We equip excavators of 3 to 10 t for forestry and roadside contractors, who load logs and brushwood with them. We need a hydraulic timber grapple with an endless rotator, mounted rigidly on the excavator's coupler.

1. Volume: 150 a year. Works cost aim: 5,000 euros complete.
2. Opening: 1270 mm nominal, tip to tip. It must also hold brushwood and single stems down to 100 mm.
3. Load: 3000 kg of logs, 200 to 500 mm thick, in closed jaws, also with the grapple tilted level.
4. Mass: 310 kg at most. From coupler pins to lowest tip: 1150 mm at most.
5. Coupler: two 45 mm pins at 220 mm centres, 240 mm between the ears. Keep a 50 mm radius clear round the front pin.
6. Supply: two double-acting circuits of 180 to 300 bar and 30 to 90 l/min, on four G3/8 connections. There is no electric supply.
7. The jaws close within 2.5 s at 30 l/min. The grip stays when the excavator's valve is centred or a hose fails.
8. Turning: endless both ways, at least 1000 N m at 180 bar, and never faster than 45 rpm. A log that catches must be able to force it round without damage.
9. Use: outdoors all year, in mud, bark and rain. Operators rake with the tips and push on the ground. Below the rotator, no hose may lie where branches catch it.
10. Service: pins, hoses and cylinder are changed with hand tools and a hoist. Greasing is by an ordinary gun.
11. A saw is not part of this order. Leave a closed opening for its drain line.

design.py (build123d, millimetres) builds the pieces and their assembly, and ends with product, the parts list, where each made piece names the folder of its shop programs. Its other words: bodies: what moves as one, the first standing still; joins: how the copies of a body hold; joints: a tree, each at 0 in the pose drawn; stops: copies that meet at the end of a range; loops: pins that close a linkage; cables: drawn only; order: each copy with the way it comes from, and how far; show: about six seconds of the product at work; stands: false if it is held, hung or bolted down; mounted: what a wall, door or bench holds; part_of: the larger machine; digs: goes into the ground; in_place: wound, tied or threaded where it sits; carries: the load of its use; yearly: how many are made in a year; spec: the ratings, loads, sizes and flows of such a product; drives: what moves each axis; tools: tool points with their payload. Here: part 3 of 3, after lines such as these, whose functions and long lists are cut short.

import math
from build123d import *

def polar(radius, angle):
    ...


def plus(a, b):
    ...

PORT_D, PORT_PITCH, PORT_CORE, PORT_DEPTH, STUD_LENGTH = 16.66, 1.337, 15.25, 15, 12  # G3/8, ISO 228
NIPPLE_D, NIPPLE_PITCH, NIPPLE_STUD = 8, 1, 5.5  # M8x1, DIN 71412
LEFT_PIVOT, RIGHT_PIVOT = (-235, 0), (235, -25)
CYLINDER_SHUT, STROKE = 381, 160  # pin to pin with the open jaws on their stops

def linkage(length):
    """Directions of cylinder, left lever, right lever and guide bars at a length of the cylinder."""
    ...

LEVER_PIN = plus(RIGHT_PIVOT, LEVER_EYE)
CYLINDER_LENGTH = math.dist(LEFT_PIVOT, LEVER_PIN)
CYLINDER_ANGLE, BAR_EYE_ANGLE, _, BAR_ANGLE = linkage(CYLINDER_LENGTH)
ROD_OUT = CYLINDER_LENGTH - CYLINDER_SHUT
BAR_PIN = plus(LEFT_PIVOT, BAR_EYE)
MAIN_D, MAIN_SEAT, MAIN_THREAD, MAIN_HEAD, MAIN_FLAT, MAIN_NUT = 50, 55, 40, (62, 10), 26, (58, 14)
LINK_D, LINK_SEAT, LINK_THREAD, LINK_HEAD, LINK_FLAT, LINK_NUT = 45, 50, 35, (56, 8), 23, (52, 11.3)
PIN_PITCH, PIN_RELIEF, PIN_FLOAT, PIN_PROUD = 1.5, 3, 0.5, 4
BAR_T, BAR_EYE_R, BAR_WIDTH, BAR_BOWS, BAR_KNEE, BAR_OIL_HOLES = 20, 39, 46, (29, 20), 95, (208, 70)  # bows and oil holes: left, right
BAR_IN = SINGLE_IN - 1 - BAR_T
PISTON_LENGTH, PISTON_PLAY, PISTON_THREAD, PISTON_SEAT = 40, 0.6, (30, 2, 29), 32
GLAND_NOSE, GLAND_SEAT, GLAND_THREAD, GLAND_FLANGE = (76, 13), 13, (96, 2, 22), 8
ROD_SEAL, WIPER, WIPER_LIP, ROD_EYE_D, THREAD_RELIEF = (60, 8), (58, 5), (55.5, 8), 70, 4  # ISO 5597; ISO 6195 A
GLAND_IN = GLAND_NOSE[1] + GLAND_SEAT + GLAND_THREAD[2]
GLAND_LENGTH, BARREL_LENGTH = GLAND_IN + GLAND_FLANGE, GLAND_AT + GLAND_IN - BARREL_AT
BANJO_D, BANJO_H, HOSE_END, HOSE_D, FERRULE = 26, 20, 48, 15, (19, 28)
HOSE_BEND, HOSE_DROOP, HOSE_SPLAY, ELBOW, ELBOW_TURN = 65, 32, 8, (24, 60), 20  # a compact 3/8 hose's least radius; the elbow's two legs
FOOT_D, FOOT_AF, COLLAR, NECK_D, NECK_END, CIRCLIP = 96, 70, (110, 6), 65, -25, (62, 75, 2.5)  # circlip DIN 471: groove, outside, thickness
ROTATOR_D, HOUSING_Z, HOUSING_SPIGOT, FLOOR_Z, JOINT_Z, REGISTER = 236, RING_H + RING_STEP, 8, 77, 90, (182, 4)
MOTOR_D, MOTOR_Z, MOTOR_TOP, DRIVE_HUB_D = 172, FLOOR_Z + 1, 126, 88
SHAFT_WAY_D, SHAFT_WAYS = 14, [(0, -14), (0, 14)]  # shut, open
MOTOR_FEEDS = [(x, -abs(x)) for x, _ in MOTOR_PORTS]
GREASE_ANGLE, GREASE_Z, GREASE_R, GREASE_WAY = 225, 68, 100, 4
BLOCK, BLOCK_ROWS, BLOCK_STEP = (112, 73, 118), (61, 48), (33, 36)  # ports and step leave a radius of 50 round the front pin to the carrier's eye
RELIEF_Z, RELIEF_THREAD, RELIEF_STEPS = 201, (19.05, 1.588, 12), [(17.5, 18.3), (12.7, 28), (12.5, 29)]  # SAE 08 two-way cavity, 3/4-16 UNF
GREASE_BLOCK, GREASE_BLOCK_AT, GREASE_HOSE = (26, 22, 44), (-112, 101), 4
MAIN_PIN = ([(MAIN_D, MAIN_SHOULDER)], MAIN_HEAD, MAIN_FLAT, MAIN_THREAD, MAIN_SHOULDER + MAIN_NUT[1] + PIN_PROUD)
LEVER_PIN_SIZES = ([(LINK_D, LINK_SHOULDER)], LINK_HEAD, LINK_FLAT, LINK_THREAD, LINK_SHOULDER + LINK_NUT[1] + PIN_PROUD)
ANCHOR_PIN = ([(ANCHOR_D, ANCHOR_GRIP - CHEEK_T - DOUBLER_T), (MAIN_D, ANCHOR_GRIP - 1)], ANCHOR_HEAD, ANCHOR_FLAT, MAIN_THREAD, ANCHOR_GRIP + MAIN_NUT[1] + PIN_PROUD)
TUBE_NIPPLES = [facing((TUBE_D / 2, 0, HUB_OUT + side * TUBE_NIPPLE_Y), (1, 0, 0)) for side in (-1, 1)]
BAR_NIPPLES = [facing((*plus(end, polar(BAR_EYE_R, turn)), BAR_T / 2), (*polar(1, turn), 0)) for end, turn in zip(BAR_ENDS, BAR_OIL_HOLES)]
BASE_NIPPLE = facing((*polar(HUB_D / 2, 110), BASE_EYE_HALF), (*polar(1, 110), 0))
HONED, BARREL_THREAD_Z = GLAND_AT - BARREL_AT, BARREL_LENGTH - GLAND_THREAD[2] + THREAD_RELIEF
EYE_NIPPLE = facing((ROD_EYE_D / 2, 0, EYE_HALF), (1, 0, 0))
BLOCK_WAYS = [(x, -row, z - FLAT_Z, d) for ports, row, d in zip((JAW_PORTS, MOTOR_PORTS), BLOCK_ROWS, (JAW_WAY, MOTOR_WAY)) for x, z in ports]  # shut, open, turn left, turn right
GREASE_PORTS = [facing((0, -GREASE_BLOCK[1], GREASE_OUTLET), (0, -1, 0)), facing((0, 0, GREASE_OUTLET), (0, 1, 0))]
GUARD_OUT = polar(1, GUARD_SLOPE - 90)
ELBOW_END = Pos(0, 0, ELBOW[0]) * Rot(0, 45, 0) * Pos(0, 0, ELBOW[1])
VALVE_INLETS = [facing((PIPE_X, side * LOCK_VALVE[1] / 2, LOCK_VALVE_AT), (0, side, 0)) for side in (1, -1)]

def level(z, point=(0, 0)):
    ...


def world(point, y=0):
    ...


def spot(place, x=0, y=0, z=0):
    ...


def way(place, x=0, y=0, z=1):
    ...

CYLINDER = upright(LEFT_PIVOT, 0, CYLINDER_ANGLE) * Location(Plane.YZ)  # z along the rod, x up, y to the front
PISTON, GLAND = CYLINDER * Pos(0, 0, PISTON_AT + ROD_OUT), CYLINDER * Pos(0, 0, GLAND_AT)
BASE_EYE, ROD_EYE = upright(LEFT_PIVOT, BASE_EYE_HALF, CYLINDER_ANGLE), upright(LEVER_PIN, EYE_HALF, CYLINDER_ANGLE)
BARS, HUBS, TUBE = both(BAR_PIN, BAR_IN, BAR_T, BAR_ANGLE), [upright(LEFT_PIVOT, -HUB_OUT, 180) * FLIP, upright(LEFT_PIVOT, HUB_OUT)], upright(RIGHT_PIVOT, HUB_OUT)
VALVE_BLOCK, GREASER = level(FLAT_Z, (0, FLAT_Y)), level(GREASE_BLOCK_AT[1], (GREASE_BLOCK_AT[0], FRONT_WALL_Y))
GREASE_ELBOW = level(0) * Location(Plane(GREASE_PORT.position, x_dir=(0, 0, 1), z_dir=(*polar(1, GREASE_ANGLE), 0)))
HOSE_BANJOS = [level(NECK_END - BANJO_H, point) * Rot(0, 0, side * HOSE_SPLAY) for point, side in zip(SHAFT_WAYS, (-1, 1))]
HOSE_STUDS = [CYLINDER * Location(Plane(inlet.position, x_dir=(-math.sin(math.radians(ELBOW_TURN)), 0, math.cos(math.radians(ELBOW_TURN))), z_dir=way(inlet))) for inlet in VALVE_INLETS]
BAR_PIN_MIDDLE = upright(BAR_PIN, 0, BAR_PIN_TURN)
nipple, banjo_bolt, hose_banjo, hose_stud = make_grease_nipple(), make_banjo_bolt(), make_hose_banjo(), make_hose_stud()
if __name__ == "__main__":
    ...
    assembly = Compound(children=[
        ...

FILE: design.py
        *[TUBE * place * nipple for place in TUBE_NIPPLES],  # Grease nipple
        *[bar * place * nipple for bar in BARS for place in BAR_NIPPLES],  # Grease nipple
        *[place * nipple for place in (BASE_EYE * BASE_NIPPLE, ROD_EYE * EYE_NIPPLE, GREASER * GREASE_PORTS[0])],  # Grease nipple
    ])


# ---------------------------------------------------------------- The product

ORANGE, BLACK, GREY, WHITE = "#f5720c paint", "#1b1d22 paint", "#8b9099 paint", "#e9e7e0 paint"
WEAR, S355, S235, CRMO, C45 = "wear steel 450 HB", "structural steel S355", "mild steel S235", "alloy steel 42CrMo4", "steel C45"
STAINLESS, LOCKED = "stainless steel 304", "precoated with thread lock to DIN 267-27"
MOTOR = "hollow-shaft orbital hydraulic motor 480 cm3, 250 bar, with high-pressure shaft seals and drain check valves"
SLEWING_RING = "sealed four-point slewing ring bearing 300 x 145 x 50, static tilting moment 35 kN m"
X, Y, Z = [1, 0, 0], [0, 1, 0], [0, 0, 1]
LEFTWARD, FRONT, BELOW = [-1, 0, 0], [0, -1, 0], [0, 0, -1]
OUTWARD, INWARD, CYLINDER_UP = way(CYLINDER), way(CYLINDER, z=-1), way(CYLINDER, 1, 0, 0)


def made(material, finish, *names, **more):
    return {name: {"folder": name.lower().replace(" ", "_"), "material": material, "finish": finish, **more} for name in names}


def bought(name, grams, material="steel", finish="zinc steel", **more):
    return {"bought": name, "grams": grams, "material": material, "finish": finish, **more}


def thread(male, d, pitch, start, end, place=Location()):
    return {"male": male, "d": d, "pitch": pitch, "from": spot(place, z=start), "to": spot(place, z=end)}


def seal(name, grams):
    return bought(name, grams, "TPU", "#2a5fa8 plastic")


def bush(name, grams):
    return bought(f"wrapped steel and bronze plain bush {name}", grams, "steel", "bronze")


def n(name, *numbers):
    """Copies of a piece: n("Cheek", 1, 2), or n("Cheek", range(1, 3))."""
    return [f"{name}-{k}" for item in numbers or (1,) for k in (item if isinstance(item, range) else [item])]


def each(*names):
    return [f"{name}-1" for name in names]


def joined(kind, first, others):
    return [[first, other, kind] for other in others]


def put(copies, direction=None, travel=100):
    return {"put": [copies] if isinstance(copies, str) else copies, **({"from": direction, "travel": travel} if direction else {})}


def group(name, *steps):
    return {"group": name, "steps": list(steps)}


def swing(index):
    """The range of one of the linkage's hinges over the cylinder's stroke, from the pose as drawn."""
    poses = [linkage(CYLINDER_SHUT + STROKE * k / 40) for k in range(41)]
    turns = [pose[index] - linkage(CYLINDER_LENGTH)[index] - (index == 3) * (pose[1] - BAR_EYE_ANGLE) for pose in poses]
    return [math.floor(2 * min(turns) - 0.2) / 2, math.ceil(2 * max(turns) + 0.2) / 2]


def hose(banjo, stud, side):
    """A drooping half turn of compact 350 bar hose from the rotator's shaft to the lock valve that takes up the barrel's swing."""
    bend = banjo * Pos(HOSE_END, 0, BANJO_H / 2) * Rot(side * (90 - HOSE_DROOP) - 90, 0, 0)
    return {"d": HOSE_D, "finish": "black rubber", "through": [
        *(["frame", spot(bend, *plus((0, HOSE_BEND), polar(HOSE_BEND, turn - 90))), way(bend, *polar(1, turn), 0)] for turn in range(0, 166, 33)),
        ["barrel", spot(stud * ELBOW_END), way(stud * ELBOW_END, z=-1)]]}


STUD = [thread(True, PORT_D, PORT_PITCH, 0, -STUD_LENGTH)]
BANJO_FITTING, BANJO_THREAD = "banjo hose fitting G3/8 with its hollow screw and sealing rings", [thread(True, PORT_D, PORT_PITCH, 2 - BANJO_H, -BANJO_H - STUD_LENGTH)]
GREASE_STUD = [thread(True, NIPPLE_D, NIPPLE_PITCH, 0, -NIPPLE_STUD)]
RADIAL = [*polar(1, GREASE_ANGLE), 0]

product = {
    "name": "Timber grapple with rotator, three fingers, 1270 mm opening",
    "yearly": 150,
    "part_of": "excavator", "stands": False, "mounted": n("Coupler pin", 1, 2),
    "digs": ["Front finger plate-1", "Rear finger plate-1", *n("Double finger", 1, 2)],
    "pieces": {
        **made(WEAR, ORANGE, "Cheek", "Rear cheek", "Front finger plate", "Rear finger plate", "Double finger", "Guide bar"),
        **made(S355, ORANGE, "Pivot doubler", "Anchor doubler", "Top plate", "Left wall", "Right wall", "Guard ledge", "Belly guard", "Pin keeper", "Finger web", "Finger hub",
               "Finger rib", "Lever lug", "Pivot tube", "Finger brace", "Jaw stop"),
        **made(S235, ORANGE, "Service cover"),
        **made(S235, BLACK, "Head lid", "Side wall", "Rear wall", "Left front wall", "Right front wall", "Head floor", "Nose side", "Nose front",
               "Grease block", "Side cover", "Front cover", "Port cover"),
        **made(S355, GREY, "Adapter plate", "Adapter stiffener", "Adapter ear", "Ear boss", "Left guard side", "Right guard side"),
        **made(S235, WHITE, "Guard cover"),
        **made(STAINLESS, "stainless steel", "Pin cap"),  # like its bolt, no less noble than the chromed pin that it lies on
        **made(S355, "zinc steel", "Axle holder", "Valve block", "Bar spacer"),
        **made(WEAR, "blackened steel", "Coupling ring"),
        **made(CRMO, "chrome", "Bar pin", "Coupler pin"),

        **{name: made(CRMO, "chrome", name, threads=[thread(True, d, PIN_PITCH, journals[-1][1] + PIN_RELIEF, end)])[name]
           for name, (journals, _, _, d, end) in (("Main pin", MAIN_PIN), ("Anchor pin", ANCHOR_PIN), ("Lever pin", LEVER_PIN_SIZES))},
        **made(S355, BLACK, "Base eye", "Barrel cap", "Port boss", "Rod eye"),
        **made(S355, BLACK, "Barrel", threads=[thread(False, *GLAND_THREAD[:2], BARREL_LENGTH, BARREL_THREAD_Z)]),
        **made(C45, "zinc steel", "Gland", threads=[thread(True, *GLAND_THREAD[:2], GLAND_IN - GLAND_THREAD[2] + THREAD_RELIEF, GLAND_IN - THREAD_RELIEF)]),
        **made(C45, "steel", "Piston", threads=[thread(False, *PISTON_THREAD[:2], 0, PISTON_THREAD[2])]),
        **made(CRMO, "chrome", "Piston rod", threads=[thread(True, *PISTON_THREAD[:2], 1, PISTON_THREAD[2] - 2)]),
        **made(CRMO, "steel", "Rotator shaft"),  # like the rod and the motor head, from hardened and tempered bar
        **made(CRMO, BLACK, "Motor head"),
        **made(C45, BLACK, "Rotator housing"),
        "Motor case": bought(MOTOR, 6090, finish="steel"),
        "Drive hub": bought(MOTOR, 1380, finish="steel"),
        "Slewing outer ring": bought(SLEWING_RING, 9800, CRMO, BLACK),
        "Slewing inner ring": bought(SLEWING_RING, 6200, CRMO, BLACK),
        "Dowel": bought("hardened dowel pin 10 m6 x 24, ISO 8734", 15, "bearing steel 100Cr6", "steel"),
        "Diamond pin": bought("hardened and ground diamond dowel pin, shank 10 p6 x 12, head 9.9 x 12", 12, "bearing steel 100Cr6", "steel"),
        "Circlip": bought("circlip 65 x 2.5, DIN 471", 20, "spring steel", "blackened steel", flexible=True),
        "Lock valve": bought("double load-holding valve G3/8 for closed-centre circuits, with shock relief valves set to 350 bar, and pipes", 1600,
                             threads=[thread(False, PORT_D, PORT_PITCH, 0, -PORT_DEPTH, inlet) for inlet in VALVE_INLETS]),
        "Relief cartridge": bought("bi-directional relief cartridge SAE 08 with its seals, set to 220 bar", 130, threads=[thread(True, *RELIEF_THREAD[:2], 0, 2 - RELIEF_THREAD[2])]),
        "Line adaptor": bought("straight adaptor G3/8 to G3/8 male, with ED seal and 60 degree cone", 45, threads=STUD),
        "Flow regulator": bought("adaptor G3/8 to G3/8 male, with ED seal and pressure-compensated flow regulator, 20 l/min in, free return, 350 bar", 100, threads=STUD),
        "Hose stud": bought("adjustable 45 degree elbow G3/8 with its seal, and the hose's swivel nut and ferrule", 150, threads=STUD),
        "Hose banjo": bought(BANJO_FITTING, 85),
        "Hollow screw": bought(BANJO_FITTING, 55, threads=BANJO_THREAD),
        "Banjo bolt": bought("banjo bolt G3/8 with its sealing rings, DIN 7643", 55, threads=BANJO_THREAD),
        "Grease nipple": bought("grease nipple M8x1, DIN 71412 A", 4, threads=GREASE_STUD),
        "Grease stud": bought("push-in grease line stud M8x1", 7, threads=GREASE_STUD),
        "Grease elbow": bought("push-in grease line swivel elbow M8x1", 12, threads=GREASE_STUD),
        "Main nut": bought("self-locking round nut GUK M40x1.5", 130, finish="blackened steel", threads=[thread(False, MAIN_THREAD, PIN_PITCH, 0, MAIN_NUT[1])]),
        "Lever nut": bought("self-locking round nut GUK M35x1.5", 90, finish="blackened steel", threads=[thread(False, LINK_THREAD, PIN_PITCH, 0, LINK_NUT[1])]),
        "Flanged bush": bush("50 x 55 x 30, flanged", 115), "Hub bush": bush("65 x 70 x 50", 205), "Main bush": bush("65 x 70 x 25", 100),
        "Bar bush": bush("45 x 50 x 20", 55), "Eye bush": bush("45 x 50 x 30", 85), "Shaft bush": bush("70 x 75 x 25, PTFE lined", 110),
        "Thrust washer": bought("bronze thrust washer 65 x 85 x 2.5", 50, "phosphor bronze", "bronze"),
        "Anchor shim": bought("pack of shim rings 65 x 85, DIN 988", 36, finish="steel"), "Main shim": bought("pack of shim rings 50 x 70", 29, finish="steel"),
        "Piston seal": seal("piston seal 90 x 74.5 x 6.3, ISO 7425-1", 13), "Rod seal": seal("rod seal 50 x 60 x 7", 6), "Wiper": seal("wiper 50 x 58 x 5/8, ISO 6195 A", 4),
        "Swivel seal": seal("rotary seal 50 x 57.5 x 3.2, 350 bar", 3),
        **{name: bought(f"PTFE and bronze guide tape 1.5 x 8, cut for a {size}", grams, "PTFE", "#7a4a22 plastic", flexible=True)
           for name, size, grams in (("Piston guide band", "90 bore", 10), ("Rod guide band", "50 rod", 6), ("Swivel guide band", "50 shaft", 6))},
        **{name: {"bought": f"ORING {size}", "material": "rubber NBR"} for name, size in {
            "Port O-ring": "9x2", "Jaw O-ring": "11x2", "Gland O-ring": "86.5x3", "Piston O-ring": "31.5x2.5"}.items()},
        "Cap bolt": {"bought": f"ISO4017 M12x25 A2-70 stainless, {LOCKED}", "material": STAINLESS, "finish": "stainless steel"},
        # The other cap screws and bolts are class 10.9. A screw that is taken out goes back with liquid thread lock.
        **{name: {"bought": f"{size} {LOCKED}", "finish": "zinc steel"} for name, size in {
            "Flange screw": "ISO4762 M12x55", "Ring screw": "ISO4762 M12x45", "Stack screw": "ISO4762 M12x40", "Motor screw": "ISO4762 M10x50",
            "Adapter screw": "ISO4762 M16x50", "Block screw": "ISO4762 M8x85", "Spacer screw": "ISO4762 M6x12", "Lock screw": "ISO4026 M10x16",
            "Lid screw": "ISO4762 M8x40", "Guard screw": "ISO4762 M6x14", "Cover screw": "ISO7380 M8x16", "Port screw": "ISO7380 M8x12", "Panel screw": "ISO7380 M6x10",
            "Holder bolt": "ISO4017 M10x20", "Belly bolt": "ISO4017 M10x20", "Blanking bolt": "ISO4017 M10x12", "Set screw": "ISO4026 M6x20"}.items()},
    },
    "bodies": {
        "head": each("Adapter plate", "Motor head", "Rotator housing"),
        "frame": [*each("Top plate", "Slewing outer ring", "Rotator shaft", "Coupling ring", "Circlip", "Drive hub", "Cheek", "Rear cheek", "Left wall", "Right wall",
                        "Belly guard", "Anchor doubler", "Anchor pin", "Main pin"),
                  "Dowel-1", "Diamond pin-2", *n("Flange screw", range(1, 21)), *n("Hose banjo", 1, 2), *n("Hollow screw", 1, 2), *n("Jaw stop", 1, 2),
                  *n("Pivot doubler", 1, 2, 3), *n("Pin keeper", 1, 2), *n("Service cover", 1, 2), *n("Cover screw", range(1, 9)),
                  *n("Guard ledge", 1, 2), *n("Belly bolt", range(1, 5)), *n("Blanking bolt", 1, 2), *n("Main nut", 1, 2),
                  *n("Anchor shim", 1, 2), *n("Main shim", 1, 2), *n("Thrust washer", 1, 2)],
        "single finger": [*each("Front finger plate", "Rear finger plate", "Finger web", "Bar pin", "Axle holder", "Bar spacer", "Spacer screw"), *n("Finger hub", 1, 2),
                          *n("Hub bush", 1, 2), *n("Holder bolt", 1, 2), *n("Grease nipple", 1, 2)],
        "double finger": [*each("Pivot tube", "Finger brace", "Lever pin", "Lever nut"), *n("Double finger", 1, 2), *n("Finger rib", 1, 2), *n("Lever lug", 1, 2),
                          "Pin keeper-3", *n("Flanged bush", 1, 2), *n("Grease nipple", 3, 4)],
        "front bar": ["Guide bar-1", *n("Bar bush", 1, 2), *n("Grease nipple", 5, 6)],
        "rear bar": ["Guide bar-2", *n("Bar bush", 3, 4), *n("Grease nipple", 7, 8)],
        "barrel": [*each("Barrel", "Barrel cap", "Base eye", "Lock valve", "Gland", "Gland O-ring", "Rod seal", "Wiper"), *n("Port boss", 1, 2), *n("Banjo bolt", 1, 2),
                   *n("Hose stud", 1, 2), *n("Rod guide band", 1, 2), *n("Main bush", 1, 2), "Grease nipple-9"],
        "rod": [*each("Piston rod", "Piston", "Piston seal", "Piston O-ring", "Set screw", "Rod eye"), *n("Piston guide band", 1, 2), *n("Eye bush", 1, 2), "Grease nipple-10"],
    },
    # All welds are MAG, with low-hydrogen wire: a V seam at the barrel's cap, fillets elsewhere. The wear plate and the rod are preheated.
    "joins": [
        *joined("weld", "Adapter plate-1", n("Adapter ear", 1, 2) + each("Adapter stiffener", "Left guard side", "Right guard side")),
        *joined("weld", "Adapter stiffener-1", n("Adapter ear", 1, 2)),
        *joined("weld", "Adapter ear-1", n("Ear boss", 1, 3)), *joined("weld", "Adapter ear-2", n("Ear boss", 2, 4)),
        *joined("weld", "Head lid-1", n("Side wall", 1, 2) + each("Rear wall", "Left front wall", "Right front wall")),
        *joined("weld", "Side wall-1", each("Rear wall", "Left front wall", "Head floor")), *joined("weld", "Side wall-2", each("Rear wall", "Right front wall", "Head floor")),
        *joined("weld", "Nose side-1", each("Left front wall", "Nose front")), *joined("weld", "Nose side-2", each("Right front wall", "Nose front")),
        ["Left front wall-1", "Grease block-1", "weld"],
        *joined("weld", "Cheek-1", each("Top plate", "Left wall", "Right wall", "Guard ledge", "Jaw stop") + n("Pivot doubler", 1, 2)),
        *joined("weld", "Rear cheek-1", each("Top plate", "Left wall", "Right wall", "Anchor doubler") + ["Guard ledge-2", "Jaw stop-2", "Pivot doubler-3"]),
        ["Anchor doubler-1", "Pin keeper-1", "weld"], ["Pivot doubler-3", "Pin keeper-2", "weld"], ["Lever lug-2", "Pin keeper-3", "weld"],
        *joined("weld", "Front finger plate-1", ["Finger web-1", "Finger hub-1"]), *joined("weld", "Rear finger plate-1", ["Finger web-1", "Finger hub-2"]),
        *joined("weld", "Pivot tube-1", n("Lever lug", 1, 2) + n("Double finger", 1, 2)), *joined("weld", "Finger brace-1", n("Lever lug", 1, 2) + n("Double finger", 1, 2)),
        ["Double finger-1", "Finger rib-1", "weld"], ["Double finger-2", "Finger rib-2", "weld"],
        *joined("weld", "Barrel-1", ["Barrel cap-1", *n("Port boss", 1, 2)]), ["Barrel cap-1", "Base eye-1", "weld"], ["Piston rod-1", "Rod eye-1", "weld"],
        ["Finger hub-1", "Hub bush-1", "press"], ["Finger hub-2", "Hub bush-2", "press"],
        *joined("press", "Pivot tube-1", n("Flanged bush", 1, 2)), *joined("press", "Base eye-1", n("Main bush", 1, 2)), *joined("press", "Rod eye-1", n("Eye bush", 1, 2)),
        *joined("press", "Guide bar-1", n("Bar bush", 1, 2)), *joined("press", "Guide bar-2", n("Bar bush", 3, 4)),
        ["Rotator housing-1", "Shaft bush-1", "press"], ["Motor head-1", "Diamond pin-1", "press"], *joined("press", "Top plate-1", ["Dowel-1", "Diamond pin-2"]),
    ],
    "joints": [
        {"name": "rotator", "type": "hinge", "on": "head", "moves": "frame", "at": spot(level(HOUSING_Z / 2)), "axis": Z},
        {"name": "barrel", "type": "hinge", "on": "frame", "moves": "barrel", "at": world(LEFT_PIVOT), "axis": FRONT, "range": swing(0)},
        {"name": "cylinder", "type": "slide", "on": "barrel", "moves": "rod", "at": spot(GLAND), "axis": OUTWARD, "range": [-ROD_OUT, STROKE - ROD_OUT]},
        {"name": "single finger", "type": "hinge", "on": "frame", "moves": "single finger", "at": world(LEFT_PIVOT), "axis": FRONT, "range": swing(1)},
        {"name": "double finger", "type": "hinge", "on": "frame", "moves": "double finger", "at": world(RIGHT_PIVOT), "axis": FRONT, "range": swing(2)},
        *({"name": bar, "type": "hinge", "on": "single finger", "moves": bar, "at": world(BAR_PIN, side * (BAR_IN + BAR_T / 2)), "axis": FRONT, "range": swing(3)}
          for bar, side in (("front bar", -1), ("rear bar", 1))),
    ],
    "loops": [{"between": [body, "double finger"], "at": world(LEVER_PIN, side * (BAR_IN + BAR_T / 2)), "axis": FRONT} for body, side in (("rod", 0), ("front bar", -1), ("rear bar", 1))],
    "stops": [{"joint": "cylinder", "at": -ROD_OUT, "between": ["Front finger plate-1", "Jaw stop-1"]},
              {"joint": "cylinder", "at": STROKE - ROD_OUT, "between": ["Piston-1", "Gland-1"]}],
    # Rotator: 480 cm3 at 80% gives 1100 N m at 180 bar and 1340 N m at the relief valve's 220 bar, and 35 rpm on the regulators' 20 l/min.
    # Cylinder: the 90 mm bore gives 114 kN at 180 bar and 190 kN at 300 bar, and 157 mm/s on 60 l/min. Its shock valves open at 223 kN.
    # One hanging log of 3 t, 200 to 500 mm thick, asks 95 to 122 kN of it, with a friction of 0.4 on the bark.
    "drives": [{"joint": "rotator", "by": ["Motor case-1", "Drive hub-1"], "rated": 1100, "peak": 1340, "speed": 210},
               {"joint": "cylinder", "by": ["Barrel-1", "Piston-1"], "rated": 114000, "peak": 190000, "speed": 157, "brake": True}],
    "tools": [{"on": "Front finger plate-1", "at": world((0, -300)), "payload_kg": 3000}],
    "carries": [{"on": ["Front finger plate-1", "Rear finger plate-1", *n("Double finger", 1, 2)], "newtons": 29400}],
    # Supply: two double-acting circuits of the carrier, 180 to 300 bar and 30 to 90 l/min, on the two line adaptors and the two flow regulators. Nothing is electric.
    # Turn left and right: flow regulators, valve block, with the relief cartridge across them, motor head, the motor's two face ports.
    # Shut and open, drilled 10 mm or more: valve block, motor head, swivel, the two ways in the shaft, the two hoses, lock valve, barrel.
    # Grease: nipple on the grease block, the thin line, the housing, the slewing ring's race.
    "cables": [hose(HOSE_BANJOS[0], HOSE_STUDS[0], -1), hose(HOSE_BANJOS[1], HOSE_STUDS[1], 1),
               {"d": GREASE_HOSE, "finish": "black plastic", "through": [["head", spot(GREASER * GREASE_PORTS[1], z=10), Y], ["head", spot(GREASE_ELBOW, 13, 0, 10), BELOW]]}],
    # In service the frame stays whole: the pins are drawn to the rear, the hoses are reached through the service covers, and the rotator lifts off its shaft.
    "order": [
        group("cylinder",
              put("Barrel-1"), put("Barrel cap-1", INWARD, 50), put("Base eye-1", INWARD, 30), put(n("Port boss", 1, 2), CYLINDER_UP, 30),
              put("Main bush-1", FRONT, 60), put("Main bush-2", Y, 60), put("Grease nipple-9", way(BASE_EYE * BASE_NIPPLE), 40),
              group("rod",
                    put("Piston rod-1"), put("Rod eye-1", OUTWARD, 40), put("Eye bush-1", FRONT, 60), put("Eye bush-2", Y, 60), put("Grease nipple-10", OUTWARD, 30),
                    group("gland", put("Gland-1"), {"put": n("Rod guide band", 1, 2), "in_place": "wound"}, put(each("Rod seal", "Wiper"), OUTWARD, 60), put("Gland O-ring-1", INWARD, 50)),
                    put("@gland", INWARD, 220),
                    group("piston", put("Piston-1"), put(each("Piston O-ring", "Piston seal"), OUTWARD, 50)),
                    put("@piston", INWARD, 60), put("Set screw-1", FRONT, 40), {"put": n("Piston guide band", 1, 2), "in_place": "wound"}),
              put("@rod", OUTWARD, 220), put("Lock valve-1", CYLINDER_UP, 40), put(n("Banjo bolt", 1, 2), CYLINDER_UP, 60), put("Hose stud-1", FRONT, 40), put("Hose stud-2", Y, 40)),
        group("single finger",
              put("Rear finger plate-1"), put("Finger web-1", FRONT, 40), put("Front finger plate-1", FRONT, 40), put("Finger hub-1", FRONT, 90), put("Finger hub-2", Y, 90),
              put("Hub bush-1", FRONT, 80), put("Hub bush-2", Y, 80), put(n("Grease nipple", 1, 2), Z, 200),
              *(step for bar, k in (("front bar", 1), ("rear bar", 2)) for step in (
                  group(bar, put(f"Guide bar-{k}"), put(n("Bar bush", 2 * k - 1, 2 * k), FRONT, 40),
                        put(f"Grease nipple-{3 + 2 * k}", way(BARS[0] * BAR_NIPPLES[0]), 30), put(f"Grease nipple-{4 + 2 * k}", way(BARS[0] * BAR_NIPPLES[1]), 30)),
                  put(f"@{bar}", X, 200))),
              put("Bar spacer-1", X, 200), put("Bar pin-1", Y, 250), put("Spacer screw-1", way(BAR_PIN_MIDDLE, -1, 0, 0), 30),
              put("Axle holder-1", way(BAR_PIN_MIDDLE, -1, 0, 0), 130), put(n("Holder bolt", 1, 2), Y, 70)),
        put("@single finger"), put("@cylinder", Z, 260),
        group("double finger",  # the lugs are welded on both faces before the fingers go on; these are welded from outside
              put("Pivot tube-1"), put("Lever lug-1", FRONT, 90), put("Lever lug-2", Y, 90), put("Pin keeper-3", Y, 60), put("Finger brace-1", FRONT, 300),
              *(step for finger, k, side in (("front finger", 1, -1), ("rear finger", 2, 1)) for step in (
                  group(finger, put(f"Double finger-{k}"), put(f"Finger rib-{k}", [0, -side, 0], 30)), put(f"@{finger}", [0, side, 0], 60))),
              put("Flanged bush-1", FRONT, 50), put("Flanged bush-2", Y, 50), put(n("Grease nipple", 3, 4), X, 70)),
        put("@double finger", X, 300), put("Lever pin-1", Y, 300), put("Lever nut-1", FRONT, 120),
        group("frame",
              put("Rear cheek-1"), put(each("Left wall", "Right wall") + ["Guard ledge-2", "Jaw stop-2"], FRONT, 50),
              group("front cheek", put("Cheek-1"), put(each("Guard ledge", "Jaw stop"), Y, 50)), put("@front cheek", FRONT, 100), put("Top plate-1", Z, 50),
              put(n("Pivot doubler", 1, 2), FRONT, 30), put(["Anchor doubler-1", "Pivot doubler-3"], Y, 30), put(n("Pin keeper", 1, 2), Y, 30),
              put(["Coupling ring-1", "Dowel-1", "Diamond pin-2"], Z, 30), put("Rotator shaft-1", Z, 40), put("Circlip-1", BELOW, 20),
              put(n("Hose banjo", 1, 2), BELOW, 30), put(n("Hollow screw", 1, 2), BELOW, 50)),
        put("@frame", Z, 320), put(n("Thrust washer", 1, 2), LEFTWARD, 100), put(n("Anchor shim", 1, 2), LEFTWARD, 100), put(n("Main shim", 1, 2), X, 100),
        put(each("Anchor pin", "Main pin"), Y, 400), put(n("Main nut", 1, 2), FRONT, 40),
        {"put": ["Belly guard-1"], "path": [[0, 0, -90], [0, -320, 0]]}, put(n("Belly bolt", range(1, 5)), BELOW, 60),
        group("rotator",
              put("Motor head-1"), put(n("Swivel seal", 1, 2, 3), BELOW, 100), {"put": ["Swivel guide band-1"], "in_place": "wound"},
              put(n("Diamond pin") + n("Port O-ring", 3, 4), BELOW, 60), put(each("Motor case", "Drive hub"), BELOW, 60), put(n("Motor screw", range(1, 9)), BELOW, 70),
              group("housing", put("Rotator housing-1"), put("Shaft bush-1", Z, 50)), put("@housing", BELOW, 30), put(n("Stack screw", range(1, 17)), BELOW, 70),
              put(each("Slewing inner ring", "Slewing outer ring"), BELOW, 30), put(n("Ring screw", range(1, 17)), BELOW, 70)),
        put("@rotator", Z, 200), put(n("Flange screw", range(1, 21)), Z, 200), put("Grease elbow-1", RADIAL, 90),
        put(n("Port O-ring", 1, 2) + n("Jaw O-ring", 1, 2), FRONT, 110), put("Valve block-1", FRONT, 110), put(n("Block screw", range(1, 5)), FRONT, 120),
        put(n("Line adaptor", 1, 2), Z, 30), put(n("Flow regulator", 1, 2), Z, 50),
        group("head box",
              put("Head lid-1"), put(n("Side wall", 1, 2), BELOW, 30), put(each("Rear wall", "Left front wall", "Right front wall"), BELOW, 140), put("Head floor-1", BELOW, 30),
              put(n("Nose side", 1, 2), FRONT, 40), put("Nose front-1", FRONT, 50), put("Grease block-1", FRONT, 100),
              {"put": ["Grease stud-1"], "path": [[0, 20, 0], [110, 90, 0], [0, 0, -130]]}, put("Grease nipple-11", FRONT, 30)),
        group("adapter",
              put("Adapter plate-1"), put("Adapter stiffener-1", Z, 30), put(n("Adapter ear", 1, 2) + each("Left guard side", "Right guard side"), Z, 40),
              put(n("Ear boss", 1, 3), LEFTWARD, 30), put(n("Ear boss", 2, 4), X, 30),
              put("@head box", BELOW, 40), put(n("Lid screw", range(1, 5)), Z, 150)),
        put("@adapter", Z, 270), put(n("Adapter screw", range(1, 10)), Z, 180), put("Relief cartridge-1", X, 130),
        put(n("Coupler pin", 1, 2), X, 340), put(n("Lock screw", range(1, 5)), Z, 30),
        put(n("Pin cap", 1, 3), LEFTWARD, 30), put(n("Pin cap", 2, 4), X, 30), put(n("Cap bolt", 1, 3), LEFTWARD, 40), put(n("Cap bolt", 2, 4), X, 40),
        put("Guard cover-1", FRONT, 60), put(n("Guard screw", range(1, 5)), [0, *GUARD_OUT], 40),
        put("Side cover-1", LEFTWARD, 40), put("Side cover-2", X, 40), put(each("Front cover", "Port cover"), FRONT, 110),
        put(n("Panel screw", range(1, 5)), LEFTWARD, 40), put(n("Panel screw", range(5, 9)), X, 40), put(n("Panel screw", range(9, 13)) + n("Port screw", range(1, 5)), FRONT, 110),
        put("Service cover-1", FRONT, 70), put("Service cover-2", Y, 70),
        put(n("Cover screw", range(1, 5)) + n("Blanking bolt", 1), FRONT, 80), put(n("Cover screw", range(5, 9)) + n("Blanking bolt", 2), Y, 80),
    ],
    "show": [{"move": {"cylinder": -ROD_OUT}, "seconds": 1.2}, {"move": {"rotator": -90}, "seconds": 1}, {"move": {"cylinder": STROKE - ROD_OUT}, "seconds": 1.6},
             {"move": {"rotator": 360}, "seconds": 2.4}, {"move": {"cylinder": -ROD_OUT}, "seconds": 1.2}, {"move": {"cylinder": 0}, "seconds": 0.8}],
    "spec": {
        "grams": 280000,
        "size": [665, 431, 1064],
        "loads": [{"in": "Barrel-1", "bar": 300}, {"in": "Motor head-1", "bar": 300}, {"in": "Valve block-1", "bar": 300}, {"joint": "rotator", "newton_metres": 1340}],
        # Both jaws' torque together, at 180 bar and on the shortest lever, wide open. At mid-stroke it is 11 kN m, and 19 kN m at 300 bar.
        "work": [{"drive": "cylinder", "by": "fluid", "out": "double finger", "travel": 105, "newtons": 5000000, "rated": 114000}],
        "mates": [["Valve block-1", "G3/8"]],
        "flows": [{"of": "hydraulic oil", "bar": 300, "in": spot(VALVE_BLOCK, x, y, BLOCK[2] - PORT_DEPTH), "out": spot(end), "bore": 6}
                  for (x, y, *_), end in zip(BLOCK_WAYS, [level(NECK_END + PORT_DEPTH, port) for port in SHAFT_WAYS] + [level(MOTOR_TOP + 3, feed) for feed in MOTOR_FEEDS])],
    },
}
